**Hand-over after the visit to the rural network operator**

The operator feeds small villages at the dead ends of 10 kV overhead lines. It wants a complete outdoor substation built round an oil-filled 100 kVA transformer, 10/0.4 kV, three-phase, 50 Hz, delivered ready to connect. We would build 300 a year.

**Site and handling**
- No more than 1.8 m wide, 2.2 m deep and 3.4 m high over everything, and 1,300 kg with oil.
- It is set down by a truck crane with a spreader or 3 m slings, then dragged the last metres over rough ground.
- Service from −45 to +40 °C, in rain and snow; IP34.

**Electrical**
- 75 kV impulse level on the 10 kV side, with at least 120 mm of air to earth.
- Line voltage drifts by 5% either way. It must be possible to correct for this on site, with the power off.
- At full load, losses of 2.5 kW at most and a top-oil rise of 60 K at most.
- Three village feeders: overhead circuits of 35 A and 70 A, one leaving on each side, and a buried cable of 90 A. Each overhead wire, incoming or outgoing, may pull with 150 N.
- Metering, and street lighting that comes on at dusk.

**Safety**
- Nobody may reach live 10 kV parts. The pole disconnector upstream has a key lock that we can match.
- Linesmen want to see a break in the 400 V supply ahead of the feeders.
- Doors open at least 120°.

**Must fit**
- Line conductors of 5 to 12 mm diameter.
- The operator's 292 mm high-voltage fuses, with caps 45 mm in diameter and 33 mm long.
- Its spare transformer bushings: high voltage, a 74 mm hole with four M10 on a 123 mm circle; low voltage, a 28 mm hole with an M12 stem.
- An M40 gland for the buried cable.

Our works builds switchgear and winds transformers. It has press brakes but no deep-drawing press, and all wiring is done by hand.

The designer's answer:

**1. What the brief fixes**

100 kVA means 100,000/(√3 × 10,000) = 5.8 A on the line side and 144 A at 400 V. The worst mechanical case is the crane. I take 1,150 kg, so two eyes carry 1,150 × 9.81/2 = 5.6 kN each. The cold start at −45 °C and hot oil at about 100 °C set the oil's expansion.

**2. Stack the cabinets and put the transformer behind**

Two cabinets 1,000 mm wide side by side would take 2,000 mm, over the 1,800 limit. A high-voltage (HV) cabinet on the ground behind the low-voltage (LV) one would have its door blocked. So the LV cabinet stands in front at working height. The HV cabinet stands above and behind it, partly over the transformer, with its own front door.

The HV cabinet starts at 1,573 mm. That leaves 158 mm of air between the transformer's HV stems and the hood's top. Phases are 285 mm apart, which leaves 203 mm between neighbouring line clamps.

**3. A sled that is also the lifting frame**

A mitred sled of 60 × 60 × 5 angle takes the dragging, through 25 mm towing holes. Channels 100 × 50 × 5 form uprights, cantilevers, girders and the transformer's bearers.

Eyes fixed only to the cabinet's 2 mm wall would hang the whole station on thin sheet. Instead each eye plate is welded to a 60 × 6 tie that runs down the wall and bolts to the cantilever. At the tie's bolt hole the stress is 5,600/((60 − 11) × 6) = 19 MPa. Hand estimates that include bending reach about 100 MPa in the rear end member, against 235 for the steel.

**4. Core and windings within 2.5 kW**

- 1,600 turns over 64 give 25:1. Taps of 40 turns give ±2 × 2.5%, set by an off-load switch on the cover.
- The five-step core section is 10,960 mm² gross. 231 V/(4.44 × 50 × 64) = 16.3 mWb, or about 1.55 T in the steel.
- The HV coils are 1.6 mm copper wire and the LV coils 10 × 5 copper strip, both at 2.9 A/mm². Per phase that is about 1,066 m and 30 m. At 75 °C the copper loses 1.11 + 0.79 = 1.90 kW.
- Aluminium of the same section has 1.6 times the resistance. It would lose about 3.0 kW, so it is out.

**5. Getting rid of heat, and room for the oil**

A plain tank has about 2 m² of wall, or 1,100 W/m². Thirty-four fins, 110 mm deep, raise the surface to about 7.5 m² and bring this down to 300 W/m².

The 219 litres of oil swell by 219 × 0.00075 × 145 K = 24 litres. In a sealed tank each fin would have to open by about 8 mm, more than its 6 mm gap. A conservator takes the oil instead. It holds 34 litres, about 30 of them between the mouths of its oil and air pipes.

Behind the fins, its 400 mm flange would make the station 2,258 mm deep. It therefore stands on the right, carried by the tank cover. Its pipe rises all the way, so gas under the cover can escape through it.

**6. The 10 kV path**

The line enters by three roof bushings, with arresters behind the cabinet on a copper earth bar that has its own down lead. Fuses sit in bronze clips on porcelain posts 130 mm high and pull out forwards. Tinned aluminium links, 30 × 5, lead on to the transformer. Their lower ends are slotted to take up where the transformer stands.

Fired porcelain may come out 3% long or short. The stems therefore have spare thread under their nuts, and their seals bear on plain shank.

**7. A 400 V break ahead of the feeders**

A moulded load switch hides its contacts. I use a three-pole knife switch with twin copper blades that swing 60°. Open, they stand about 68 mm from the contact tongues. The panel's shield covers them, though, so from the door only the lever's position shows. Steel plates in ceramic chutes split any arc, but the switch is meant to be opened without load, after the breakers.

A key bolt passes through the switch lever only when the lever is fully open. That frees the key for the pole disconnector. The disconnector, open and earthed, frees the key for the HV door and the hood's padlocks.

**8. LV panel**

Panel, busbars, breakers and energy meter form one unit, 880 mm wide, that passes the 892 mm door opening. It can be wired on a bench. Aluminium bars of 30 × 5 carry 144/150 = 0.96 A/mm². A steel shield covers the front of the panel, with openings for handles and device fronts.

**9. Making, at 300 a year**

- Cabinets, doors and hood: laser-cut sheet, bent on the brake. Each cabinet's back, sides and jambs are one folded 2 mm sheet, so few seams need welding.
- Frame: sawn channel and angle, drilled and welded.
- Bars outside the oil: sawn or laser-cut, drilled, bent where needed and tinned.
- Core: sheared strips, stacked and clamped.
- Porcelain: turned before firing, with its sealing seats ground afterwards.
- Switch laminate: milled or turned, because a charred laser edge could carry leakage current.
- Roof-bushing flanges: sand-cast aluminium, machined.
- Bought: breakers, arresters, current transformers, rail devices, braids, standoffs, key locks, hinges, glands, valves, gauge and breather.

**10. Assembly**

1. Weld and paint the frame, cabinets, tank and cover.
2. Bolt on the LV cabinet, apron, HV cabinet with its lifting ties, line brackets and hood sides.
3. Fit the fuse rails, roof bushings and arresters, then the wired LV panel.
4. Stack the core, fit the windings and close the top yoke. Hang this active part from the cover, dry it, tank it, fill with oil and bleed the bushings.
5. Slide the transformer in from behind and bolt it down.
6. Fit the links, fuses, braids and shield; hang the doors; close the hood and test.

**11. Check against the brief**

| Target | Verdict |
|---|---|
| 1.8 × 2.2 × 3.4 m | Met: 1,631 × 2,000 × 3,053 mm |
| 1,300 kg | Met: design mass 1,028 kg; adding up every part gives about 1,140, plus 12 of wire |
| Crane and dragging | To be tested; estimates above |
| −45 to +40 °C | Oil room met, 30 litres for 24; toughness of the frame steel in deep frost to be tested; the flat gaskets are NBR, whose common grades serve only to about −30 °C, so a low-temperature rubber must be specified; the cold limits of the oil, breakers and rail devices are to be checked |
| IP34 | Vent slots are 2.4 mm wide; spray to be tested |
| 120 mm air to earth | Missed at worst: nominally 121 mm from the HV caps to the hood, but the play of the transformer's foot bolts, the hood's bolts and the bushings in their holes can take 1.5 + 1 + 2 = 4.5 mm of it; to be set and measured at assembly; the hood must be 10 mm deeper (121 − 4.5 + 10 = 126.5 mm) and refitted to the tank cover |
| 75 kV impulse | To be tested |
| ±5% correction | Met: five taps |
| Losses 2.5 kW | Estimated 2.3 kW with the core, leads and stray losses; to be tested |
| Oil rise 60 K | To be tested |
| Feeders 35, 70 and 90 A | Wired for 40, 80 and 100 A, but not yet shown for +40 °C outside: what the breakers and cables can carry in the warm cabinet has to be worked out; together they are limited to the transformer's 144 A |
| 150 N a wire | Pins: 150 × 190/573 = 50 MPa with the wire level with the pin's tip; bracket fixings in the cabinet sheet and roof bushings to be tested; line insulators not included, though the station must come ready to connect: eight have to be added |
| Metering, dusk lighting | Met: energy meter; light sensor and contactor |
| No access to live 10 kV | Inside the housings, met by the key sequence once the operator's padlocks are on; missed on the roof, where bare line parts start about 2.88 m up, only 2.88 − 1.57 = 1.31 m above the hood's top. The site needs a locked fence, whose height and distance are to be worked out, and safety against climbing is to be tested |
| Visible 400 V break | Missed: the gap is about 68 mm, but the shield hides it and only the lever can be seen; the shield needs a clear fixed pane before the blades, to be tested for view and arcs |
| Doors 120° | Met: 146° |
| Conductors, fuses, bushings, gland | Fuses, bushings and gland met: made to the given sizes. Conductors open at the thin end: the clamp's jaws meet at 2 × 3.5/√2 = 4.95 mm, which leaves 0.05 mm to grip a 5 mm wire, so the vees must be shallower |

**Trade-offs, and weak spots that can't stay**

- As drawn, the HV air gap has only 1 mm in hand, so the hood must be built true and the transformer bolted down well forward in its holes.
- Changing a tap means unscrewing the hood cover.
- The shield hides the switch's break, and it ends 63 mm from the cabinet's side walls, so a hand could still reach round it. That can't stay: screwed-on steel strips must close the gap all round, with a bushed hole for the lamp's lead.
- The active part lifts out only after the transformer has slid backwards, so the site needs free ground behind.
- The switch's hand force, about 120 N, is an estimate to be tested.

**12. What comes next**

The model that follows doesn't have these changes yet.

1. Redraw the hood, shield and line clamps, specify the gasket rubber and work out the feeders' ratings in the heat; the release waits for all of these.
2. Settle the fence with the operator; the release waits for this too.
3. Choose the insulators; they hold up only the first delivery.

design.py (build123d, millimetres) builds the pieces and their assembly, and ends with product, the parts list, where each made piece names the folder of its shop programs. Its other words: bodies: what moves as one, the first standing still; joins: how the copies of a body hold; joints: a tree, each at 0 in the pose drawn; stops: copies that meet at the end of a range; followers: pushed along until they touch; order: each copy with the way it comes from, and how far; show: about six seconds of the product at work; yearly: how many are made in a year; spec: the ratings, loads, sizes and flows of such a product; tools: tool points with their payload; harnesses: wires and cables with their ends, holds and runs, cut to length; fills: oil, gas, sand, potting or vacuum in a vessel, not drawn. Part 1 of 8:

FILE: design.py
"""Outdoor packaged transformer substation, 100 kVA, 10/0.4 kV. x runs right, y back from the LV cabinet's front, z up."""

from collections import defaultdict
from math import asin, cos, degrees, radians, sin, sqrt, tan

from build123d import *


RIGHT, BACK, UP = Vector(1, 0, 0), Vector(0, 1, 0), Vector(0, 0, 1)
LEFT, FRONT, DOWN = -RIGHT, -BACK, -UP
SIDES = (-1, 1)
STANDING = (Align.CENTER, Align.CENTER, Align.MIN)
CUT = Mode.SUBTRACT

# ---- Stock and standard parts
THIN, SHEET, THICK = 1.5, 2, 3
ANGLE_W, ANGLE_T = 40, 4
CHANNEL_W, CHANNEL_H, CHANNEL_T = 100, 50, 5
BAR_W, BAR_T = 30, 5
GASKET, SEATED = 4, 3.2  # flat rubber, free and squeezed
SINK = (GASKET - SEATED) / 2
PRESS = 0.02
CLEAR = {3: 3.4, 4: 4.5, 5: 5.5, 6: 6.6, 8: 9, 10: 11, 12: 13.5, 16: 17.5}
COARSE = {3: 0.5, 4: 0.7, 5: 0.8, 6: 1, 8: 1.25, 10: 1.5, 12: 1.75, 16: 2}
G_HALF, G_PITCH = 20.955, 1.814  # G1/2
HEX = {5: (8, 3.5, 4.7), 6: (10, 4, 5.2), 8: (13, 5.3, 6.8), 10: (16, 6.4, 8.4), 12: (18, 7.5, 10.8), 16: (24, 10, 14.8)}  # across flats, head, nut
CAP_HEAD = {3: (5.5, 2.5), 4: (7, 3), 5: (8.5, 4), 6: (10, 5)}  # head, key
FLANGED = {6: 14, 8: 18, 10: 22, 12: 26, 16: 34.5}
LOCK_NUT_H = {5: 6.2, 8: 9.2}
CLINCH = {5: (6.4, 8.7, 2), 6: (8.7, 11, 4)}  # hole, body, height
WASHERS = {"Washer M6": (6.4, 12, 1.6), "Washer M8": (8.4, 16, 1.6), "Washer M10": (10.5, 20, 2), "Large washer M8": (8.4, 24, 2),
           "Conical washer M6": (6.4, 14, 1.5), "Conical washer M8": (8.4, 18, 2), "Conical washer M10": (10.5, 23, 2.5), "Conical washer M12": (13, 29, 3),
           "Sealing washer M10": (10.5, 20, 2), "Spring washer M4": (4.1, 7.6, 0.9), "Wave washer": (13, 24, 0.5), "Disc spring": (8.2, 16, 0.9),
           "Plug ring": (21, 26, 1.5), "Filler ring": (36.1, 42, 2), "Bleed ring": (5.2, 9, 1)}  # bore, outside, thickness

# ---- Sled and frame
HALF = 500
SLED_H, SLED_T, SLED_L, SLED_FRONT = 60, 5, 2000, -520
SLED_BACK = SLED_FRONT + SLED_L
TOW_D, TOW_IN, ANCHOR_IN, SLED_GAUGE = 25, 100, 200, 33
LV_Z, LV_H, LV_D = 300, 1090, 400
HV_Z, HV_H, HV_D = 1573, 1145, 600
LV_TOP, ROOF_Z, HV_BACK = LV_Z + LV_H, HV_Z + HV_H, LV_D + HV_D
UPRIGHT_Y, CROSS_Y, CANTILEVER_L, GUSSET = LV_D + CHANNEL_W / 2, LV_D + 1.5 * CHANNEL_W, HV_D, 150
FIX_X = 470
LV_FIX_Z, LV_BOND_Z, APRON_FIX_Z = (380, 845, 1240), 580, (1485, 1545)
HV_FIX_Y, HV_BOND_Y, FOOT_ANGLE_L = (620, 940), 780, 400
TANK_Y, FEET, SKID_X = 1050, 550, 247  # the skids slide back along the two bearers until a hook clears the HV cabinet
BEARER_Y, BEARER_TOP = (CROSS_Y + CHANNEL_W / 2, SLED_BACK - SLED_T), SLED_T + CHANNEL_W
BEARER_L = BEARER_Y[1] - BEARER_Y[0]
EARTH_D, EARTH_L, EARTH_Z = 30, 20, 260
GIRDER_Y = LV_D + CHANNEL_W  # a channel on each runner carries the transformer when the station hangs on a crane
GIRDER_L = BEARER_Y[1] - GIRDER_Y
TANK_EARTH = (-475, 860)  # on the left girder

# ---- Cabinets and doors
DOOR_W, DOOR_OUT, DOOR_DEEP, DOOR_SWING = 910, 22, 19, 146
LV_DOOR_H, LV_DOOR_Z, HV_DOOR_H, HV_DOOR_Z = 980, 860, 705, 1972.5
LAP, LIP = 9, 16  # the door's lap over the opening, and the rain lip's stand-out
OPENING, JAMB = DOOR_W / 2 - LAP, DOOR_W / 2 - LAP + 2 * SHEET
SEAL_W, SEAL_T = 10, 6
VISOR_W, VISOR_OUT, VISOR_H, VISOR_GAP = DOOR_W, 32, 25, 5
SILL_DRIP = 7  # from this height the HV sill slopes out over the apron
UPSTAND, APRON_KICK = 20, (12, 26)  # the apron's foot laps over the LV roof's upstand
HINGE_D, HINGE_L, HINGE_PIN, HINGE_RING, HINGE_IN = 14, 80, 8, 2, 110
HINGE_X = -(DOOR_W + HINGE_D) / 2
VENT, VENT_PITCH = (2.4, 80), 12  # slots that pass no 2.5 probe
LUG_Y, LUG_Z, LUG_T, LUG_OUT, LUG_EYE = 880, 2610, 8, 65, 30  # the eyes stand over the centre of gravity, for a spreader or slings of 3 m
LUG_RIB, LUG_TAIL, LUG_ENDS = 30, 15, (HV_Z, ROOF_Z - 2 * THICK)  # each lug runs on as a rib, down the wall and up to the roof
LUG_PAD_W, LUG_PAD_T, LUG_PAD_ENDS, LUG_FIX_Z = 60, 6, (1483, 2690), (1503, 1543)  # its pad is a tie, bolted to the cantilever
GLAND_HOLE, SMALL_GLAND_HOLE, GROMMET_HOLE = 40.3, 20.3, 50  # gland holes M40 and M20
GLANDS = {40: (14, 50, 38, 29, 9.5), 20: (9, 24, 24, 10, 6)}  # thread length, across flats, height, bore, nut
LINE_GLAND, FLOOR_GLAND, LIGHT_GLAND, DOOR_GLAND, SENSOR = (490, 2520), (-200, 185), (90, 155), (345, 1290), (170, 1340)
CONDUIT_X, CONDUIT_Y, CONDUIT_Z, CONDUIT_D, CONDUIT_WALL, CONDUIT_R = 415, 520, 1320, 42.4, 2.6, 100
CONDUIT = [(0, -150, 0), (0, 0, 0), (0, 0, 1080)]
STAY_Z, STAY_W, STAY_NOSE, STAY_SCREW = 2370, 64, 35, 18
LOOP = (30, 10, 60, 10)  # tie loop: crown, height, over the feet, width
WALL_LOOP_Y, WALL_LOOP_Z, FLOOR_LOOP_X = 200, (560, 870, 1180), (30, 310)
ROOF_LOOPS = ((230, 170), (-60, 170), (-350, 170), (260, 70))
DOWN_LEAD_Y, DOWN_LEAD_Z, UPRIGHT_LOOP_Z = 975, (2380, 1680), 950
LAMP_Y, LAMP_FIX, STUD_L, STUD_FLANGE = 70, 330, 16, 1
JAMB_STUD_X, DOOR_STUD_X, DOOR_STUD_UP, BOND_RISE = -472, -400, 200, 230  # door bonds
SHIELD_Y, SHIELD_FIX, TAB_W = 139.5, (836, 900), 30

# ---- Latches and interlocks
LATCH_X, LV_LATCH_Z, HV_LATCH_Z = 425, 800, 1910
BUSH_D, BUSH_HEAD, BUSH_L, BUSH_H = 30, 38, DOOR_OUT + SHEET, 8
SPINDLE_D, SPINDLE_SQUARE, SPINDLE_M, SPINDLE_TIP, SPINDLE_THREAD = 12, 9, 8, 17, 11.5
HANDLE_T, HANDLE_L, HANDLE_W, HANDLE_ANGLE, PADLOCK_D = 6, 90, 22, 60, 10
HANDLE_SEAT = BUSH_L + BUSH_H + WASHERS["Wave washer"][2]
LATCH_T, LATCH_W, LATCH_HUB, LATCH_REACH, RAMP_EDGE, RAMP_ANGLE = 4, 20, 18, 42, 2.5, 15
LATCH_PIN_D, LATCH_PIN_L, LATCH_PIN_R, LATCH_PIN_ANGLE = 4, 12, 11, 225
LOCK_BOLT_D, LOCK_BOLT_L, LOCK_THROW, LOCK_L, LOCK_W, BARREL_D, LOCK_EYE = 10, 58, 25, 70, 40, 18, 14
DOOR_LOCK, DOOR_LOCK_DEEP, DOOR_BOLT_IN, DOOR_LOCK_FIX = (395, 1840), 58, 45, ((-20, -30), (-20, 30))  # its key is free only while the pole disconnector is open and earthed
DOOR_BOLT_L, DOOR_BOLT_TIP, SHUTTER_D, SHUTTER_L, SHUTTER_TRAVEL = 40, 33, 14, 22, (-2, 22)
KEEPER_W, KEEPER_T, KEEPER_DOWN, KEEPER_SLOT, KEEPER_FIX = 30, 6, 17, 10, (45, 85)  # on the cabinet
SWITCH_X, SWITCH_Y, SWITCH_Z, SWITCH_H, SWITCH_L, SWITCH_FIX = 370, 427, 1650, 30, 55, 20  # the HV door's limit switch
STRIKER_D, STRIKER_L, HV_STRIKER_Z, BRACKET_T = 16, 30, SWITCH_Z + SWITCH_H / 2, 4

# ---- Line brackets
ARM_X, ARM_Z, ARM_L, ARM_FIX_X, ARM_FIX_DOWN = 390, 2521, 355, (415, 470), 25
RAIL_X, RAIL_Y, RAIL_L = 714, 685, 750
PIN_D, PIN_L, PIN_PITCH = 18, 190, 230

# ---- Terminal hood
HOOD_Z, HOOD_BACK, HOOD_FLANGE, HOOD_FIX_X, HOOD_FLOOR_END = 1090, 1275, 33, 481, 823
HOOD_SIDE_FIX = ((UPRIGHT_Y, 1150), (UPRIGHT_Y, 1400), (750, HV_Z - CHANNEL_W / 2), (950, HV_Z - CHANNEL_W / 2))
HOOD_FLOOR_FIX_Y, HOOD_COVER_FIX_Z = (560, 780), (1225, 1540)
HOOD_NOTCH = (935, 1190)  # the conservator's saddles and pipe pass under the right side behind this corner
HOOD_EYE_Z, HOOD_EYE = 1480, 24  # padlocked with the HV door's key
HOOD_SEAL_GAP, HOOD_DRIP_Z = 4, 1600

# ---- Bushing stems: each has a brazed key that lies in a slot across its porcelain's foot and leaves the bore open
STEM_D, CAP_BORE, PORCELAIN_BORE = 12, 12.2, 30
STEM_KEY, KEY_SLOT, KEY_CUSHION_T = (44, 20, 12), (21, 6), 1
KEY_DROP = STEM_KEY[2] + KEY_CUSHION_T - KEY_SLOT[1]  # how far the key stands below the foot
STEM_RING, RING_GROOVE_D, RING_GROOVE_W = (11.3, 2.4), 16.1, 3.2  # O-ring on the stem's plain shank
CAP_GASKET = (28, 52)
NUT_H = HEX[STEM_D][2]

# ---- Roof bushings and arresters
PHASE_PITCH = 285
PHASE_X = (-PHASE_PITCH, 0, PHASE_PITCH)
ENTRY_Y, ENTRY_HOLE, ENTRY_FIX = 600, 110, 120
ENTRY_D, ENTRY_TOP, ENTRY_TAIL = 90, 228, 170
ENTRY_SHEDS = ((170, 78), (170, 130), (125, 185))  # diameter, height of the drip edge
ENTRY_STEM_TOP, ENTRY_STEM_END = 335, 205
ENTRY_CAP_D, ENTRY_CAP_T, ENTRY_SPIGOT, ENTRY_RING_Z = 54, 5, (28, 31), -26
FLANGE_W, FLANGE_T, FLANGE_H, FLANGE_BORE, FLANGE_COLLAR, FLANGE_DRAFT = 150, 12, 40, 100, 124, 2
CLAMP_W, CLAMP_T, CLAMP_L, CLAMP_X, CLAMP_BOLTS, CLAMP_VEE = 40, 12, 50, 41, 28, 3.5  # two bolts astride a vee for conductors of 5 to 12
SHELF_Z, SHELF_W, SHELF_OUT, ARRESTER_Y, ARRESTER_H, STRAP_T = 2640, 680, 230, 1180, 240, 3
SHELF_FIX = [(s * 280, z) for s in SIDES for z in (2555, 2605)]
EARTH_BAR, EARTH_LUG_X = (40, 3), -370  # copper under all three arresters, with a lead down to the station's earth boss
ENTRY_CAP_Z = ROOF_Z + ENTRY_TOP + SEATED
STRAP_Z, ARRESTER_Z = ENTRY_CAP_Z + ENTRY_CAP_T + NUT_H, SHELF_Z + EARTH_BAR[1]

# ---- Fuses (HV fuse 292), clips and posts
FUSE_Z, FUSE_BODY, FUSE_D, FUSE_BORE = 2000, 292, 55, 32
FUSE_CAP_D, FUSE_CAP_L, FUSE_CAP_T = 45, 33, 1.5
FUSE_INSIDE = FUSE_BODY + 2 * (FUSE_CAP_L - FUSE_CAP_T)
FUSE_TUBE_L, FUSE_SHOULDERS, CORE_FLOAT = 342, 282, 2  # caps and holders are cemented to length in a jig, and butt on no fired face
FUSE_SEAT_D = FUSE_CAP_D - 2 * FUSE_CAP_T - 0.2  # ground
CLIP_Z = [FUSE_Z + s * (FUSE_BODY + FUSE_CAP_L) / 2 for s in SIDES]
FUSE_RAIL, FUSE_RAIL_L, FUSE_RAIL_FIX = (80, 30, 150), 760, (720, 124)
POST_H, POST_D, POST_RIB, POCKET_D = 130, 60, 84, 28
INSERT_D, INSERT_L, INSERT_NECK, INSERT_KEY = 20, 25, 16, (5, 11)
BACKING_T, STOP_T, CLIP_T, CLIP_W, CLIP_AXIS, CLIP_VEE, CLIP_R = 0.8, 2, 1.5, 28, 36, 20, 3
LINK_Y = HV_BACK - SHEET - FUSE_RAIL[1] - POST_H - BACKING_T
CLIP_Y = LINK_Y - BAR_T - STOP_T
FUSE_Y = CLIP_Y - CLIP_AXIS
HV_LINK_Z, LINK_SLOT = 1390, 10  # the slot takes up where the transformer stands
SPIDER_D, HOLDER_L, HOLDER_SPIGOT, HOLDER_CHAMBER, HOLDER_HOLE = 20, 35, (7.8, 10), (8, 28), 5
SAND_HOLE, SAND_HOLE_Z, WAD_T, WAD_HOLE = 4, 31.5, 0.5, 0.6
ELEMENT_D, ELEMENT_R, ELEMENT_PITCH, ELEMENT_TURNS = 0.5, 10.25, 30, 11
INDICATOR_D, INDICATOR_TRAVEL, INDICATOR_COLLAR = 5, 8, 2
INDICATOR_SPRING = {"wire": 0.6, "outer": 7.4, "active_coils": 10, "free_length": 32, "fitted_length": HOLDER_CHAMBER[1] - WAD_T - INDICATOR_TRAVEL - INDICATOR_COLLAR}
TRIP_WIRE_D, TRIP_HOOK_R = 0.4, 0.6
TRIP_ENDS = (INDICATOR_TRAVEL + INDICATOR_COLLAR + TRIP_WIRE_D / 2, FUSE_INSIDE - HOLDER_CHAMBER[1] + TRIP_WIRE_D / 2)
TRIP_WIRE = [(3, 0, TRIP_ENDS[0]), (0, 0, TRIP_ENDS[0]), (0, 0, TRIP_ENDS[1]), (3.8, 0, TRIP_ENDS[1]), (3.8, 0, FUSE_INSIDE - 3)]

# ---- LV panel and bars
PANEL, PANEL_T, PANEL_Z = (820, 25, 880), 2.5, (440, 1150)  # crown, height, over the feet
PANEL_Y = LV_D - SHEET - PANEL[1]
PANEL_FIX = [(s * 426, z) for s in SIDES for z in (480, 1060)]
POLE_X = (-150, -50, 50, 150)  # N, L1, L2, L3
BUS_Z = (840, 780, 720, 660)
HIGH_STANDOFF, LOW_STANDOFF = (40, 50, 10, 19), (25, 30, 6, 11)  # across, height, thread, its depth
FEED_Y, BUS_Y, BUS_FIX = PANEL_Y - HIGH_STANDOFF[1], PANEL_Y - LOW_STANDOFF[1], 740  # the bars' back faces
SPACER_D, SPACER_L = 25, BUS_Y - BAR_T - FEED_Y
FEED_Z, FEED_END, LAP_HOLES = 1192.5, 835, (15, 45)  # bar end 30
FLEX_Z, FLEX_BOW = FEED_Z + BAR_T / 2, 18  # braids part the bars from the bushings
BAR_PLATE, BAR_PLATE_FIX, BAR_WINDOW, BAR_SLOT = (420, 64, 6), 390, (360, 40), (38, 7)
NEUTRAL_LUG_X, PE_LUG_X, CONTROL_NEUTRAL_X = (-305, -235, 290), -410, 180
CT, CT_WINDOW, CT_FOOT, CT_FIX = (60, 30, 30), (30.5, 10.5), 5, ((-22, -8), (22, 38))  # width, reach before the bar, height
CT_PLACES = [(x, 871) for x in POLE_X[1:]] + [(x, 932) for x in POLE_X[1::2]] + [(x, 905) for x in NEUTRAL_LUG_X]
CT_Y = FEED_Y - BAR_T / 2
HEATER, HEATER_BODY, HEATER_FIX = (-372, 912), (40, 44, 40), 60

# ---- Knife switch; in its pieces x runs up the blade and y forward
PIVOT_Z, CONTACT_R, PINCH_R, ROD_R, SWITCH_THROW = 1000, 120, 95, 58, 60
TONGUE_T, TONGUE_X, TONGUE_H, TONGUE_LEAD, PIVOT_H = 6, 24, 50, 1.5, 35
PIVOT_Y = FEED_Y - BAR_T - PIVOT_H
BLADE_W, BLADE_T, ROD_D, ROD_PLAY, ROD_L = 30, 4, 18, 0.1, 224
LEVER_W, LEVER_ANGLE, LEVER_WEB, SPACER_SPAN = 28, 60, 100, (24, 103)
LEVER_X, QUADRANT_R, QUADRANT_SPAN = POLE_X[2] + TONGUE_X, (135, 172), (33, 107)
GRIP_R, GRIP_D, GRIP_L, GRIP_SLOT, GRIP_SEAT, GRIP_SEAT_D = 185, 30, 100, 40, 8, 14
CHUTE_X, CHUTE_Y, CHUTE_W, CHUTE_FLUE, CHUTE_FOOT, CHUTE_BOLT = (108, 170), (-12, 72), 30, 20, 140, 158
SPLITTER, SPLITTER_NOTCH, SPLITTER_R, SPLITTER_Y = (36, 23.2), 16, 125, (24, 36, 48, 60)
SPLITTER_GROOVE = (24, 1.9)  # room for the cement and for the scatter of firing
KEY_LOCK, KEY_LOCK_T, KEY_LOCK_FIX = (LEVER_X - BAR_T / 2 - 2 - LOCK_L / 2, 972), 22, ((20, -15), (20, 15))

# ---- Breakers and rail devices
DECK_Y, DECK_W, BRIDGE_FOOT = 210, 760, 20
BREAKER_Z, BREAKER_X, BREAKER_BRIDGE_H = 540, (-295, -200, -105), 112
BREAKER, BREAKER_FIX, BREAKER_POLE, PAD_Y, PAD_Z = (75, 132, 70), (25, 90), 25, 58, (21, 25)
TOGGLE_Z, TOGGLE_THROW = 55, 30
LINK_W, LINK_T = 15, 3
METER_X, METER_Z, METER_BRIDGE = 295, 1005, (170, 90)
DIN_W, DIN_H, DIN_TROUGH = 35, 7.5, 27  # DIN rail
DEVICE_H, DEVICE_SHOULDER, NOSE_H, NOSE_OUT, END_STOP_W = 90, 44, 45, 68, 8
DEVICE_W = {"Energy meter": 72, "Voltage selector": 54, "Rail switch": 18, "Overload relay": 36, "Earth fault relay": 22.5, "Terminal strip": 39, "Service socket": 45, "Photo relay": 36,
            "Lighting contactor": 45, "Trip relay": 36, "Neutral block": 45, "Control breaker": 54, "Lighting fuses": 54, "LV arrester": 54, "Earth terminal": 12}
RAIL_LENGTH = {"Short rail": 160, "Long rail": 420}
RAILS = [("Short rail", -METER_X, METER_Z, ["Energy meter", "Voltage selector", "Rail switch"]),
         ("Short rail", METER_X, METER_Z, ["Overload relay", *["Earth fault relay"] * 3, "Terminal strip"]),
         ("Long rail", 166, BREAKER_Z, ["Service socket", "Rail switch", "Photo relay", "Lighting contactor", "Trip relay", "Neutral block", "Control breaker", "Lighting fuses", "LV arrester",
                                        "Earth terminal"])]
BUS_TAP_X, BUS_TAP_PITCH = 200.5, 18  # a lug over each pole of the last three devices before the earth terminal
LACING_W, LACING_T = 12, 3
LACING_X, LACING_Y = (DECK_W + LACING_W) / 2, DECK_Y + SHEET
LACING_BAR_Z, LONG_ARM, SHORT_ARM = (440, 905), (640, 430), (1105, 180)  # arms: height, length
SHIELD = (870, 940, 15)

# ---- Tank
TANK_L, TANK_W, TANK_Z, FLOOR_T, FLOOR_LIP, SKID_L = 830, 350, BEARER_TOP + CHANNEL_W, 4, 28, 620
FIN_T, FIN_GAP, FIN_D, FIN_PITCH, FIN_COUNT, FIN_RIM, FIN_WALL_H, FIN_ROD = 1.2, 6, 110, 45, 17, 55, 870, (20, 4)
FIN_WALL_L, FIN_Z = TANK_L - 2 * THICK, TANK_Z + 2 * FLOOR_T
RIM_W, RIM_T, RIM_Z = 50, 5, FIN_Z + FIN_WALL_H
COVER_GASKET, COVER_GAP, COVER_T, GASKET_STOP_D = 8, 6, 6, 16  # steel stops hold the gasket at a quarter's squeeze
COVER_TOP, COVER_PITCH = RIM_Z + COVER_GAP + COVER_T, 110
COVER_BOLTS = [((k - 3.5) * COVER_PITCH, y) for y in (-(TANK_W + RIM_W) / 2, (TANK_W + RIM_W) / 2) for k in range(8)] + [(s * (TANK_L + RIM_W) / 2, k * COVER_PITCH) for s in SIDES for k in (-1, 0, 1)]
GASKET_STOPS = [(2 * k * COVER_PITCH, s * (TANK_W + RIM_W) / 2) for s in SIDES for k in range(-2, 3)]
COVER_LUG_X, COVER_LUG_T, COVER_BOND_T = 395, 10, 1
RIB_T, RIB_W, RIB_Y, TANK_EARTH_Z = 6, 60, 100, 390
GUIDE_D, GUIDE_L, GUIDE_LEAD, GUIDE_Y, GUIDE_HOLE = 16, 36, (4, 12), 135, 18
DRAIN_Z, NIPPLE_D, NIPPLE_L, NIPPLE_STEP, VALVE_L, VALVE_DEEP, VALVE_BORE, VALVE_BALL = 230, 25, 40, 22, 55, 13, 14, 23  # G1/2
RELIEF, VENT_BOSS_D, VENT_BOSS_H = (35, 990), 32, 16  # relief valve and thermometer stand on the end walls, outside the terminal hood
THERMO, THERMO_HEAD, THERMO_H, THERMO_D, THERMO_L, THERMO_BORE, THERMO_M = (-145, 995), 25, 22, 16, 75, 9, 12
RATING_PLATE, RATING_Z, RATING_OUT, RATING_FIX = (160, 100, 1), 850, 20, (146, 82)

# ---- Conservator: it rides on the cover, and its pipe rises all the way from the cover's top
DRUM_D, DRUM_L, DRUM_X, DRUM_Y, DRUM_Z = 330, 410, 677, 930, 1341
DRUM_FLANGE_D, DRUM_FLANGE_T, DRUM_BOLT_R, LID_T, GAUGE_CENTRES = 400, 6, 185, 4, 254
SADDLE_Y, SADDLE_ROOT, WEB_X, WEB_Y, WEB_TOP, WEB_SILL = (965, 1205), 370, 498, (936, 1272), 1200, 10
FILLER_Y, FILLER_D, FILLER_L, FILLER_OUT, FILLER_THREAD, FILLER_DEEP, FINE = 1000, 45, 55, 50, 36, 18, 1.5
PIPE_R, OIL_PIPE_D, OIL_PIPE_WALL, OIL_PIPE_X, OIL_PIPE_Y, OIL_PORT = 50, 25, 2, 385, 1005, 236
AIR_PIPE_D, AIR_PIPE_WALL, AIR_PIPE_Y, AIR_PORT, AIR_THREAD, BREATHER_Z = 16, 2, 1270, 250, 14, 890
OIL_WAY, AIR_WAY = RIGHT.rotate(Axis.Y, -OIL_PORT), RIGHT.rotate(Axis.Y, -AIR_PORT)
OIL_PIPE = [Vector(OIL_PIPE_X - DRUM_X, 0, COVER_TOP - COVER_T - DRUM_Z), Vector(OIL_PIPE_X - DRUM_X, 0, 1160 - DRUM_Z), OIL_WAY * 200, OIL_WAY * 150]
AIR_PIPE = [AIR_WAY * -150, AIR_WAY * 215, Vector(215 * AIR_WAY.X, 0, BREATHER_Z - AIR_THREAD - DRUM_Z)]
DRUM_PORTS = [(FILLER_D + 0.3, UP, FILLER_Y - DRUM_Y), (OIL_PIPE_D + 0.3, OIL_WAY, OIL_PIPE_Y - DRUM_Y), (AIR_PIPE_D + 0.3, AIR_WAY, AIR_PIPE_Y - DRUM_Y)]

# ---- Core and windings
RATED_VA, HV_VOLTS, LV_VOLTS, HERTZ = 100000, 10000, 400, 50
LV_TURNS, LV_WIRE, HV_TURNS, HV_WIRE, TAP_COUNT, TAP_TURNS = 64, (10, 5), 1600, 1.6, 5, 40
PACKETS, LAMINATION = ((120, 17), (100, 37), (80, 48), (60, 54), (40, 59)), 0.3  # strip width, half the stack as far as it
LIMB_PITCH, YOKE_Z, YOKE_SPAN = 250, 299, 530
LIMB_X = (-LIMB_PITCH, 0, LIMB_PITCH)
PAD_T, YOKE_CLAMP_L, STUD_X, TIE_Y, HANGER_X, HANGER_T, FOIL_T = 2, 750, 335, 88, 345, 6, 0.3
YOKE_CLAMP_Y, CLAMP_TOP = PACKETS[-1][1] + PAD_T, YOKE_Z + YOKE_SPAN + CHANNEL_W / 2
CORE_FOOT_L, CORE_FOOT_W, CORE_FOOT_H, CORE_FOOT_NOTCH, CORE_FOOT_SINK, CORE_FOOT_SINK_D = 310, 50, 35, 10, 10, 26
BLOCK_L, BLOCK_W, BLOCK_H = 70, 40, 30
PRESSURE_BAR_L, PRESSURE_BAR_X, PRESSURE_NOTCH = 148, 95, (36, 10)  # two blocks and two bars press each end of a winding; the bars pass under the yoke from clamp to clamp
RING_D, RING_T, OIL_HOLE, TAIL_SLOT = 246, 10, 16, 14  # oil reaches the ducts through two holes and the tails' two slots
COIL_Z, COIL_H, EDGE_H = YOKE_Z + CHANNEL_W / 2 + BLOCK_H + RING_T, 350, 20  # the barrier stands EDGE_H past each end of the HV winding
FORMER_BORE, LV_COIL, BARRIER, HV_COIL = 126, (138, 162), (174.2, 180), (192.2, 232)
STICK_T, STICK_W, STICK_COUNT, PHASE_BARRIER_T, SLEEVE = 6, 8, 6, 3, (13, 22)
TAIL_X, TAIL_RISE, TAIL_TOP, LEAD_Y, STAR_Y, STAR_BAR_Z = 52, 22, 86, 900, 913, 810
TAILS = [(s * TAIL_X, -TAIL_X) for s in (1, -1)]
OIL_HOLES, TAIL_SLOTS = ([(s * TAIL_X, y) for s in SIDES] for y in (72, -53.5))
START_TAIL, FINISH_TAIL = ([(0, 0, 0), (0, 0, TAIL_RISE), (0, y, TAIL_RISE), (0, y, TAIL_TOP)] for y in (face - TANK_Y + TAIL_X for face in (LEAD_Y - LV_WIRE[1] / 2, STAR_Y + LINK_T + LV_WIRE[1] / 2)))
CLEAT_L, CLEAT_W, CLEAT_T, CLEAT_FIX, CLEAT_IN, CLEAT_SLOT, CLEAT_GATE, CLEAT_SHIFT = 620, 100, 20, 200, 25, 5, 32, 32
CLEAT_BOLTS = [(s * CLEAT_FIX, -CLEAT_IN) for s in SIDES]
CLEAT_SLOTS = [(-x, TANK_Y - TIE_Y - CLEAT_IN - y - LINK_T / 2) for x, y in zip(POLE_X, (STAR_Y + LINK_T, LEAD_Y, LEAD_Y, LEAD_Y))]
LINE_HOLE, TAPS_HOLE, CLEAT_HOLE_Y = 4, 8, 20
CLEAT_HOLES = {LINE_HOLE: [(x, CLEAT_HOLE_Y) for x in (-285, -35, 285)], TAPS_HOLE: [(x, CLEAT_HOLE_Y) for x in (-160, 90, 240)]}

# ---- Transformer bushings: HV for tank hole 24/250, open to the oil below and bled at the cap; LV for tank hole 1/250
HV_STEM_Y, HV_HOLE, HV_STUD_CIRCLE, HV_TAIL, HV_COLLAR, HV_NECK, HV_TOP = 1120, 74, 123, (70, 70), (105, 22), 76, 222
HV_SHEDS, CUSHION_T, HALF_CLAMP_D, HALF_CLAMP_T = ((140, 75), (140, 125), (140, 175)), 2, 148, 8
HV_CAP_D, HV_CAP_H, HV_CAP_NECK, HV_CAP_ROOM, HV_RING_Z, BLEED_R, CROWN_GASKET = 65, 18, (24, 34), (44, 4), 11, 18, (46, 60)
LV_STEM_Y, LV_HOLE, LV_BUSHING_D, LV_BORE, LV_OVER, LV_UNDER, LV_CAP_D, LV_CAP_T = 950, 28, 56, 14, 58, 30, 32, 11
BUSHING_Z = COVER_TOP + SEATED
HV_FOOT_Z, HV_CAP_Z, HV_STEM = BUSHING_Z - HV_TAIL[1], BUSHING_Z + HV_TOP + SEATED, (1015, 1415)
LV_FOOT_Z, LV_CAP_Z, LV_STEM = COVER_TOP - COVER_T - SEATED - LV_UNDER, BUSHING_Z + LV_OVER + SEATED, (1027, 1222)
STEM_THREADS = {"Entry stem": (27, 114), "HV stem": (0, 69), "LV stem": (21, 58)}  # below, above: the nut has thread left on a porcelain 3% short, the seal plain shank on one 3% long

# ---- Tap switch; its heights count from the cover's top
TAP_X, TAP_Y, TAP_STEP = PHASE_PITCH / 2, 1100, 24
TAP_ANGLES = [90 + (k - TAP_COUNT // 2) * TAP_STEP for k in range(TAP_COUNT)]
TAP_BOSS_D, TAP_SPIGOT, TAP_SHAFT_D, TAP_NECK_D, TAP_FOOT_D, TAP_SHOULDER = 40, (30, 10), 20, 14, 25, -10.2
TAP_RING, TAP_GROOVE_D, TAP_GROOVE = (16, 2.5), 16, (8.3, 11.7)
DIAL_Z, DIAL_T, DIAL_R, INDEX_R, INDEX_HOLE, INDEX_LIFT, TICK_R, TICK_W, TICK_DEEP = 19, 6, 66, 42, 6.1, 6, 58, 1, 0.5
TAP_LEVER_Z, TAP_LEVER_W, TAP_LEVER_H, TAP_PIN_D = DIAL_Z + DIAL_T + 0.5, 24, 20, 6
TAP_STOP_ANGLES = [90 + s * (TAP_COUNT // 2 * TAP_STEP + degrees(asin((TAP_LEVER_W + TAP_PIN_D) / 2 / INDEX_R))) for s in SIDES]
PILLAR_D, PILLAR_L, PILLAR_R, PILLAR_TAP, TAP_DISC_D, TAP_DISC_T, TAP_DISC_BORE = 20, 89, 72, 26, 168, 8, 30
CONTACT_CIRCLE, CONTACT_D, CONTACT_H, CONTACT_L, CONTACT_THREAD, CONTACT_HOLE = 48, 12, 5, 22, 16, 6.2
CONTACT_ANGLES = [angle + 120 * phase for phase in (0, 1, 2) for angle in TAP_ANGLES]
TAP_DISC_Z, STAR_T, STAR_CRANK, STAR_FIX, STAR_TAP = -COVER_T - PILLAR_L, 0.8, 4, 14, 16
STAR_Z = TAP_DISC_Z + CONTACT_H + STAR_CRANK + STAR_T


# ======== Features that many pieces share

def polar(r, angle):
    return r * cos(radians(angle)), r * sin(radians(angle))


def corners(w, h):
    return [(sx * w / 2, sy * h / 2) for sx in SIDES for sy in SIDES]


def row(count, pitch):
    return [(k - (count - 1) / 2) * pitch for k in range(count)]


def about(width, middle=0):
    return middle - width / 2, middle + width / 2


def on(point, way=UP, x=None):
    """The place whose z points along way."""
    return Plane(Vector(point), x_dir=(BACK if abs(way.X) > 0.9 else RIGHT) if x is None else x, z_dir=way).location


def block(xs, ys, zs, mode=Mode.ADD):
    with Locations(tuple(sum(span) / 2 for span in (xs, ys, zs))):
        Box(*(abs(b - a) for a, b in (xs, ys, zs)), mode=mode)


def boss(d, zs, at=(0, 0, 0), way=UP, mode=Mode.ADD):
    with Locations(on(Vector(at) + way * min(zs), way)):
        Cylinder(d / 2, abs(zs[1] - zs[0]), align=STANDING, mode=mode)


def holes(d, points, way=UP, reach=15):
    """Round holes that run this far to both sides of each point."""
    with Locations(*[on(point, way) for point in points]):
        Cylinder(d / 2, 2 * reach, mode=CUT)


def outline(points, radius=0):
    face = Face(Wire.make_polygon([Vector(p) for p in points]))
    return face.fillet_2d(radius, face.vertices()) if radius else face


def prism(face, span, plane=Plane.XY, mode=Mode.ADD):
    extrude(plane.offset(min(span)) * face, abs(span[1] - span[0]), plane.z_dir, mode=mode)


def hexagon(across, zs, mode=Mode.ADD):
    prism(outline([polar(across / sqrt(3), 60 * k) for k in range(6)]), zs, mode=mode)


def turned(profile, mode=Mode.ADD):
    """Revolves corners (r, z), or (r, z, fillet), about z."""
    face = outline([p[:2] for p in profile])
    for r, z, *radius in profile:
        if radius:
            face = face.fillet_2d(radius[0], [face.vertices().sort_by_distance((r, z, 0))[0]])
    revolve(Plane.XZ * face, Axis.Z, mode=mode)


def folded(line, t, r=None):
    """The section of a bent sheet: the metal lies left of the line, and its bends have the inside radius r."""
    points, r = [Vector(p) for p in line], r or t
    ways = [(b - a).normalized() for a, b in zip(points, points[1:])]
    lefts = [UP.cross(way) for way in ways]
    edges = [Edge.make_line(p, p + left * t) for p, left in ((points[0], lefts[0]), (points[-1], lefts[-1]))]
    for skin in (0, t):
        here = points[0] + lefts[0] * skin
        for corner, a, b in zip(points[1:], lefts, lefts[1:]):
            reach = r + t if a.cross(b).Z > 0 else -r
            centre = corner + (a + b) * (reach / (1 + a.dot(b)))
            arc = [centre + n * (skin - reach) for n in (a, (a + b).normalized(), b)]
            edges += [Edge.make_line(here, arc[0]), Edge.make_three_point_arc(*arc)]
            here = arc[2]
        edges.append(Edge.make_line(here, points[-1] + lefts[-1] * skin))
    return Face(Wire.combine(edges)[0])


def mirrored(half):
    """A line from left to right, from its right half."""
    return [(-x, y) for x, y in half[::-1]] + list(half)


def hat(crown, high, feet, t):
    """A top hat's section, by its outside sizes."""
    return folded(mirrored([(crown / 2 - t, high - t), (crown / 2 - t, 0), (feet / 2, 0)]), t)


def pan(w, h, deep, t):
    """A tray on z = 0 with four flanges."""
    for plane, across, along in ((Plane.XZ, w, h), (Plane.YZ, h, w)):
        prism(folded(mirrored([(across / 2, 0), (across / 2, deep)]), t), about(along - 4 * t), plane)


def angle_bar(xs, w=ANGLE_W, t=ANGLE_T):
    prism(outline([(0, 0), (w, 0), (w, t), (t, t), (t, w), (0, w)]), xs, Plane.YZ)


def channel_bar(xs):
    block(xs, about(CHANNEL_W), (0, CHANNEL_H))
    block(xs, about(CHANNEL_W - 2 * CHANNEL_T), (CHANNEL_T, CHANNEL_H), CUT)


def mitres(first, last, start=0, end=0):
    """Trims a bar to two cuts that cross its axis at first and last; start and end are 1 or -1 for a 45 degree lean."""
    y = CHANNEL_W
    prism(outline([(first - start * y, -y), (last - end * y, -y), (last + end * y, y), (first + start * y, y)]), (-y, y), mode=Mode.INTERSECT)


def bent_path(line, radius):
    points, edges = [Vector(p) for p in line], []
    here = points[0]
    for before, corner, after in zip(points, points[1:], points[2:]):
        a, b = (corner - before).normalized(), (after - corner).normalized()
        setback = radius * tan(radians(a.get_angle(b) / 2))
        edges += [Edge.make_line(here, corner - a * setback), Edge.make_tangent_arc(corner - a * setback, a, corner + b * setback)]
        here = corner + b * setback
    return Wire([*edges, Edge.make_line(here, points[-1])])


def pipe(line, radius, d, wall=0):
    start = Plane(line[0], z_dir=Vector(line[1]) - Vector(line[0]))
    sweep(Face(Wire.make_circle(d / 2, start), [Wire.make_circle(d / 2 - wall, start)] if wall else []), bent_path(line, radius))


# ======== Standard parts

def ring(bore, d, high):
    with BuildPart() as part:
        boss(d, (0, high))
        boss(bore, (0, high), mode=CUT)
    return part.part


def rod(d, zs, edge=1):
    with BuildPart() as part:
        boss(d, zs)
        chamfer(part.edges().filter_by(GeomType.CIRCLE), edge)
    return part.part


def flat_bar(xs, drilled=(), w=BAR_W, t=BAR_T):
    """drilled: (diameter, places along the bar)."""
    with BuildPart() as part:
        block(xs, about(w), (0, t))
        for d, places in drilled:
            holes(d, [(x, 0) for x in places])
    return part.part


def hex_bolt(m, length, flanged=False):
    across, head, _ = HEX[m]
    with BuildPart() as part:
        add(rod(m, (-length, 1), 0.6))
        hexagon(across, (0, m if flanged else head))
        if flanged:
            boss(FLANGED[m], (0, m / 5))
    return part.part


def cap_screw(m, length):
    head, key = CAP_HEAD[m]
    with BuildPart() as part:
        add(rod(m, (-length, 1), m / 10))
        boss(head, (0, m))
        hexagon(key, (0.45 * m, m), CUT)
    return part.part


def hex_nut(m, flanged=False, locking=False):
    across, _, high = HEX[m]
    with BuildPart() as part:
        hexagon(across, (0, m if flanged else high))
        if flanged:
            boss(FLANGED[m], (0, m / 5))
        if locking:
            boss(0.9 * across, (high, LOCK_NUT_H[m]))
        holes(m, [(0, 0)], reach=2 * m)
    return part.part


def clinch_nut(m):
    shank, d, high = CLINCH[m]
    with BuildPart() as part:
        boss(shank, (-0.9, 0))
        boss(d, (0, high))
        holes(m, [(0, 0)])
    return part.part


def weld_stud(m, length, flange=0):
    with BuildPart() as part:
        boss(m, (0, length))
        chamfer(part.edges().sort_by(Axis.Z)[-1], 0.6)
        if flange:
            boss(m + 1.5, (0, flange))
    return part.part


def rivet(d, grip):
    with BuildPart() as part:
        with Locations((0, 0, -0.34 * d)):
            Sphere(0.94 * d)
        split(bisect_by=Plane.XY)
        boss(d, (-grip / 2, 0))
        mirror(about=Plane.XY.offset(-grip / 2))
    return part.part


def o_ring(bore, cord):
    with BuildPart() as part:
        Torus((bore + cord) / 2, cord / 2)
    return part.part


# ======== Sled and frame

def make_runner():
    with BuildPart() as part:
        angle_bar(about(SLED_L), SLED_H, SLED_T)
        mitres(*about(SLED_L), 1, -1)
        holes(TOW_D, [(x, 0, SLED_GAUGE) for x in about(SLED_L - 2 * TOW_IN)], BACK)
        holes(CLEAR[16], [(x, SLED_GAUGE, 0) for x in about(SLED_L - 2 * ANCHOR_IN)])
    return part.part


def make_end_member():
    with BuildPart() as part:
        angle_bar(about(2 * (HALF + SLED_T)), SLED_H, SLED_T)
        mitres(*about(2 * (HALF + SLED_T)), 1, -1)
    return part.part


def girder(side):
    """Its holes meet the runner's rear towing and anchor holes."""
    with BuildPart() as part:
        channel_bar((0, GIRDER_L))
        holes(TOW_D, [(SLED_BACK - TOW_IN - GIRDER_Y, side * (SLED_T + CHANNEL_W / 2 - SLED_GAUGE))])
        holes(CLEAR[16], [(SLED_BACK - ANCHOR_IN - GIRDER_Y, side * CHANNEL_W / 2, SLED_GAUGE - SLED_T)], BACK)
    return part.part


def make_left_girder():
    return girder(-1)


def make_right_girder():
    return girder(1)


def make_cross_member():
    with BuildPart() as part:
        channel_bar(about(2 * (HALF - CHANNEL_T)))
    return part.part


def make_bearer():
    """Both flanges are drilled, so that it serves on either side."""
    with BuildPart() as part:
        channel_bar((0, BEARER_L))
        holes(CLEAR[16], [(y - BEARER_Y[0], 0, FEET / 2 - SKID_X) for y in about(FEET, TANK_Y)], BACK, CHANNEL_W)
    return part.part


def upright(side):
    length = HV_Z - SLED_T
    with BuildPart() as part:
        channel_bar((0, length))
        mitres(0, length - CHANNEL_W / 2, end=-side)
        for m, heights in ((10, (*LV_FIX_Z, LV_BOND_Z)), (8, APRON_FIX_Z)):
            holes(CLEAR[m], [(z - SLED_T, -side * CHANNEL_W / 2, HALF - FIX_X) for z in heights], BACK)
        holes(CLEAR[8], [(z - SLED_T, 0) for _, z in HOOD_SIDE_FIX[:2]])
    return part.part


def make_left_upright():
    return upright(-1)


def make_right_upright():
    return upright(1)


def make_upright_plate():
    """Shuts the inside of the channel, level with the hood's floor."""
    return flat_bar((0, CHANNEL_H - CHANNEL_T), w=CHANNEL_W - 2 * CHANNEL_T - 0.5, t=CHANNEL_T)


def cantilever(side):
    with BuildPart() as part:
        channel_bar((0, CANTILEVER_L))
        mitres(CHANNEL_W / 2, CANTILEVER_L, start=side)
        holes(CLEAR[10], [(y - LV_D, -side * CHANNEL_W / 2, HALF - FIX_X) for y in (*HV_FIX_Y, HV_BOND_Y)], BACK)
        holes(CLEAR[8], [(y - LV_D, 0) for y, _ in HOOD_SIDE_FIX[2:]])
        holes(CLEAR[10], [(LUG_Y - LV_D, side * (HV_Z - CHANNEL_W / 2 - z)) for z in LUG_FIX_Z])
    return part.part


def make_left_cantilever():
    return cantilever(-1)


def make_right_cantilever():
    return cantilever(1)


def make_gusset():
    with BuildPart() as part:
        prism(outline([(0, 0), (GUSSET, 0), (GUSSET, 15), (15, GUSSET), (0, GUSSET)]), about(CHANNEL_T))
    return part.part


def make_earth_boss():
    return ring(12, EARTH_D, EARTH_L)


def make_apron():
    with BuildPart() as part:
        prism(folded([(-APRON_KICK[0], SHEET), (0, APRON_KICK[1]), (0, HV_Z - LV_TOP)], SHEET), about(2 * HALF), Plane.YZ)
        holes(CLEAR[8], [(s * FIX_X, 0, z - LV_TOP) for s in SIDES for z in APRON_FIX_Z], BACK)
    return part.part


# ======== Cabinets

def wrap(deep, high, door_z, door_h):
    """Back, sides and jambs, with a rain lip along each side of the opening."""
    half = [(OPENING, -LIP), (OPENING, SHEET), (HALF - SHEET, SHEET), (HALF - SHEET, deep - SHEET)]
    prism(folded([(-x, y) for x, y in half] + half[::-1], SHEET), (0, high))
    sill, head = about(door_h - 2 * LAP + 4 * SHEET, door_z)
    for zs in ((0, sill), (head, high)):
        block(about(2 * JAMB), (-LIP, SHEET), zs, CUT)


def front_rail(edge, lip, deep, drop=0):
    """Closes the front between the jambs, from the cabinet's top or bottom edge to a rain lip; a flange runs back from that edge, or a drip forward and down."""
    s = 1 if lip > edge else -1
    line = [(-LIP, lip - s * SHEET), (0, lip - s * SHEET), (0, edge), (deep, edge - drop)]
    prism(folded(line[::s], SHEET), about(2 * JAMB), Plane.YZ)
    for side in SIDES:
        block((side * OPENING, side * JAMB), (-LIP, SHEET), (lip - 2 * s * SHEET, lip), CUT)


def vents(x, y, count):
    with Locations((x, y)), GridLocations(VENT_PITCH, 0, count, 1):
        Box(*VENT, 10, mode=CUT)


def make_lv_body():
    with BuildPart() as part:
        wrap(LV_D, LV_H - SHEET, LV_DOOR_Z - LV_Z, LV_DOOR_H)
        for d, places in ((CLEAR[10], [(s * FIX_X, z) for s in SIDES for z in (*LV_FIX_Z, LV_BOND_Z)]), (CLEAR[8], PANEL_FIX), (CLEAR[6], [(x, FEED_Z) for x in about(BAR_PLATE_FIX)]),
                          (GROMMET_HOLE, [(s * CONDUIT_X, CONDUIT_Z) for s in SIDES]), (SMALL_GLAND_HOLE, [DOOR_GLAND])):
            holes(d, [(x, LV_D, z - LV_Z) for x, z in places], BACK)
        block(about(BAR_WINDOW[0]), about(10, LV_D), about(BAR_WINDOW[1], FEED_Z - LV_Z), CUT)
        holes(SMALL_GLAND_HOLE, [(-HALF, SENSOR[0], SENSOR[1] - LV_Z)], RIGHT)
    return part.part


def make_lv_floor():
    x, y = HALF - SHEET, LV_D - SHEET
    with BuildPart() as part:
        front_rail(0, LV_DOOR_Z - LV_DOOR_H / 2 + LAP - LV_Z, 20)
        prism(outline(mirrored([(JAMB + 3, 2 * SHEET), (JAMB + 3, SHEET), (x - 3, SHEET), (x, SHEET + 3), (x, y - 3), (x - 3, y)])), (0, SHEET))
        holes(GLAND_HOLE, [FLOOR_GLAND])
        holes(SMALL_GLAND_HOLE, [LIGHT_GLAND])
        vents(0, 320, 24)
    return part.part


def make_lv_roof():
    with BuildPart() as part:
        front_rail(LV_H, LV_DOOR_Z + LV_DOOR_H / 2 - LAP - LV_Z, 20)
        prism(outline(mirrored([(JAMB + 3, 2 * SHEET), (JAMB + 3, 0), (HALF, 0), (HALF, LV_D / 2)])), (LV_H - SHEET, LV_H))
        prism(folded([(LV_D / 2, LV_H - SHEET), (LV_D, LV_H - SHEET), (LV_D, LV_H + UPSTAND)], SHEET), about(2 * HALF), Plane.YZ)
    return part.part


def make_shield_tab():
    x = HALF - SHEET - SHIELD_FIX[0] / 2
    with BuildPart() as part:
        prism(folded([(0, 30), (0, 0), (x + 13, 0)], THICK), about(TAB_W), Plane.XZ)
        holes(CLINCH[6][0], [(x, 0)])
    return part.part


def make_hv_body():
    arm_z = ARM_Z - ARM_FIX_DOWN - HV_Z
    with BuildPart() as part:
        wrap(HV_D, HV_H - THICK, HV_DOOR_Z - HV_Z, HV_DOOR_H)
        holes(CLEAR[10], [(s * x, HV_D, arm_z) for s in SIDES for x in ARM_FIX_X] + [(s * ARM_FIX_X[1], 0, arm_z) for s in SIDES], BACK)
        holes(CLEAR[8], [(x, HV_D, z - HV_Z) for x, z in SHELF_FIX + [(x, z + dz) for z in CLIP_Z for x, dz in corners(*FUSE_RAIL_FIX)]], BACK)
        holes(GLAND_HOLE, [(s * HALF, LINE_GLAND[0] - LV_D, LINE_GLAND[1] - HV_Z) for s in SIDES], RIGHT)
    return part.part


def make_hv_sill():
    with BuildPart() as part:
        front_rail(SILL_DRIP, HV_DOOR_Z - HV_DOOR_H / 2 + LAP - HV_Z, -LIP, LIP)
    return part.part


def make_hv_header():
    with BuildPart() as part:
        front_rail(HV_H - THICK, HV_DOOR_Z + HV_DOOR_H / 2 - LAP - HV_Z, 25)
        holes(CLEAR[10], [(s * ARM_FIX_X[0], 0, ARM_Z - ARM_FIX_DOWN - HV_Z) for s in SIDES], BACK)
    return part.part


def make_hv_roof():
    y = LV_D + HV_D / 2 - ENTRY_Y
    with BuildPart() as part:
        pan(2 * HALF + 4 * THICK, HV_D + 4 * THICK, 25, THICK)
        holes(ENTRY_HOLE, [(x, y) for x in PHASE_X])
        holes(CLEAR[10], [(x + dx, y + dy) for x in PHASE_X for dx, dy in corners(ENTRY_FIX, ENTRY_FIX)])
    return part.part


def make_foot_angle():
    with BuildPart() as part:
        angle_bar(about(FOOT_ANGLE_L))
        holes(CLEAR[10], [(y - HV_BOND_Y, HALF - SHEET - FIX_X) for y in (*HV_FIX_Y, HV_BOND_Y)])
    return part.part


def make_lug_pad():
    foot, top = LUG_PAD_ENDS
    return flat_bar((0, top - foot), [(CLEAR[10], [z - foot for z in LUG_FIX_Z])], LUG_PAD_W, LUG_PAD_T)


def make_cabinet_lug():
    """z = 0 is the height of its eye."""
    foot, top = (z - LUG_Z for z in LUG_ENDS)
    ear = [(LUG_RIB, -60), (LUG_OUT, -25), (LUG_OUT, 35), (LUG_TAIL, 35)]
    with BuildPart() as part:
        prism(outline([(0, foot), (LUG_TAIL, foot), (LUG_RIB, foot + 40), *ear, (LUG_TAIL, top), (0, top)]), about(LUG_T), Plane.XZ)
        fillet(part.edges().filter_by(Axis.Y).group_by(Axis.X)[-1], 25)
        holes(LUG_EYE, [(LUG_OUT / 2, 0, 0)], BACK)
    return part.part


def visor(w):
    with BuildPart() as part:
        prism(folded([(-VISOR_OUT, -2), (0, 2), (0, VISOR_H)], SHEET), about(w), Plane.YZ)
    return part.part


def make_visor():
    return visor(VISOR_W)


def make_hood_drip():
    return visor(2 * HALF)


def make_conduit():
    with BuildPart() as part:
        pipe(CONDUIT, CONDUIT_R, CONDUIT_D, CONDUIT_WALL)
    return part.part


def make_conduit_bush():
    r = CONDUIT_D / 2
    with BuildPart() as part:
        turned([(r - 2 * PRESS, -10), (r + 2, -10), (r + 2, 3), (r - CONDUIT_WALL, 3, 1.5), (r - CONDUIT_WALL, 0), (r - 2 * PRESS, 0)])
    return part.part

def make_conduit_stay():
    wall = HALF - SHEET - CONDUIT_X
    with BuildPart() as part:
        prism(folded([(THICK - STAY_NOSE, -30), (THICK - STAY_NOSE, 0), (wall, 0), (wall, 30)], THICK), about(STAY_W), Plane.XZ)
        holes(CONDUIT_D + 0.4, [(-0.15, 0)])
        holes(CLINCH[6][0], [(-STAY_NOSE, 0, -STAY_SCREW)], RIGHT)
    return part.part


def make_grommet():
    r, hole = CONDUIT_D / 2 - 0.3, GROMMET_HOLE / 2
    with BuildPart() as part:
        turned([(r, -SHEET - 3), (hole, -SHEET - 3), (hole + 1.5, -SHEET), (hole, -SHEET), (hole, 0), (hole + 4, 0), (hole + 4, 3), (r, 3)])
    return part.part


def gland(m):
    thread, across, high, bore, _ = GLANDS[m]
    with BuildPart() as part:
        turned([(0, -thread), (m / 2, -thread), (m / 2, 0), (across / 2 - 1, 0), (across / 2 - 1, high, 5), (0, high)])
        hexagon(across, (0, 5))
        hexagon(across, (high / 2 - 2, high - 6))
        holes(bore, [(0, 0)], reach=high)
    return part.part


def gland_nut(m):
    with BuildPart() as part:
        hexagon(GLANDS[m][1], (0, GLANDS[m][4]))
        holes(m, [(0, 0)])
    return part.part


def make_tie_loop():
    with BuildPart() as part:
        prism(hat(*LOOP[:3], THIN), about(LOOP[3]), Plane.XZ)
    return part.part


def make_cabinet_lamp():
    with BuildPart() as part:
        block(about(LAMP_FIX - 40), about(32), (0, 30))
        fillet(part.edges().filter_by(Axis.X).group_by(Axis.Z)[-1], 12)
        block(about(LAMP_FIX + 20), about(24), (0, 3))
        holes(8, [(x, 0) for x in about(LAMP_FIX)])
    return part.part


def make_light_sensor():
    with BuildPart() as part:
        turned([(0, -25), (10, -25), (10, 0), (14, 0), (14, 12, 8), (0, 12)])
    return part.part


# ======== Doors, latches and interlocks

def make_lv_door():
    with BuildPart() as part:
        pan(DOOR_W, LV_DOOR_H, DOOR_DEEP, SHEET)
        holes(BUSH_D + 0.3, [(LATCH_X, LV_DOOR_Z - LV_LATCH_Z)])
    return part.part


def make_hv_door():
    with BuildPart() as part:
        pan(DOOR_W, HV_DOOR_H, DOOR_DEEP, SHEET)
        holes(BUSH_D + 0.3, [(LATCH_X, HV_DOOR_Z - HV_LATCH_Z)])
        holes(BARREL_D + 0.4, [(DOOR_LOCK[0], HV_DOOR_Z - DOOR_LOCK[1])])
    return part.part


def door_seal(high):
    w, h = DOOR_W - 4 * SHEET, high - 4 * SHEET
    with BuildPart() as part:
        with BuildSketch():
            Rectangle(w, h)
            Rectangle(w - 2 * SEAL_W, h - 2 * SEAL_W, mode=CUT)
        extrude(amount=SEAL_T)
    return part.part


def hinge_barrel(way):
    boss(HINGE_D, (HINGE_RING / 2, HINGE_L / 2), way=way)
    fillet(edges().filter_by(GeomType.CIRCLE).sort_by(Axis((0, 0, 0), way))[-1], 5)


def make_hinge_pin_half():
    with BuildPart() as part:
        hinge_barrel(DOWN)
        block(about(6), (0, HINGE_D / 2), (-HINGE_L / 2 + 5, -HINGE_RING / 2))  # welding land
        boss(HINGE_PIN - 0.1, (-HINGE_RING / 2, 24))
    return part.part


def make_hinge_socket_half():
    with BuildPart() as part:
        hinge_barrel(UP)
        block((0, HINGE_D / 2), about(6), (HINGE_RING / 2, HINGE_L / 2 - 5))  # welding land
        boss(HINGE_PIN, (0, 26), mode=CUT)
    return part.part


def make_latch_bush():
    with BuildPart() as part:
        boss(BUSH_D, (-BUSH_L, 0))
        boss(BUSH_HEAD, (0, BUSH_H))
        chamfer(part.edges().sort_by(Axis.Z)[-1], 2)
        holes(SPINDLE_D, [(0, 0)], reach=BUSH_L)
        boss(LATCH_PIN_D - PRESS, (-BUSH_L, LATCH_PIN_L - 0.5 - BUSH_L), polar(LATCH_PIN_R, LATCH_PIN_ANGLE), mode=CUT)
    return part.part
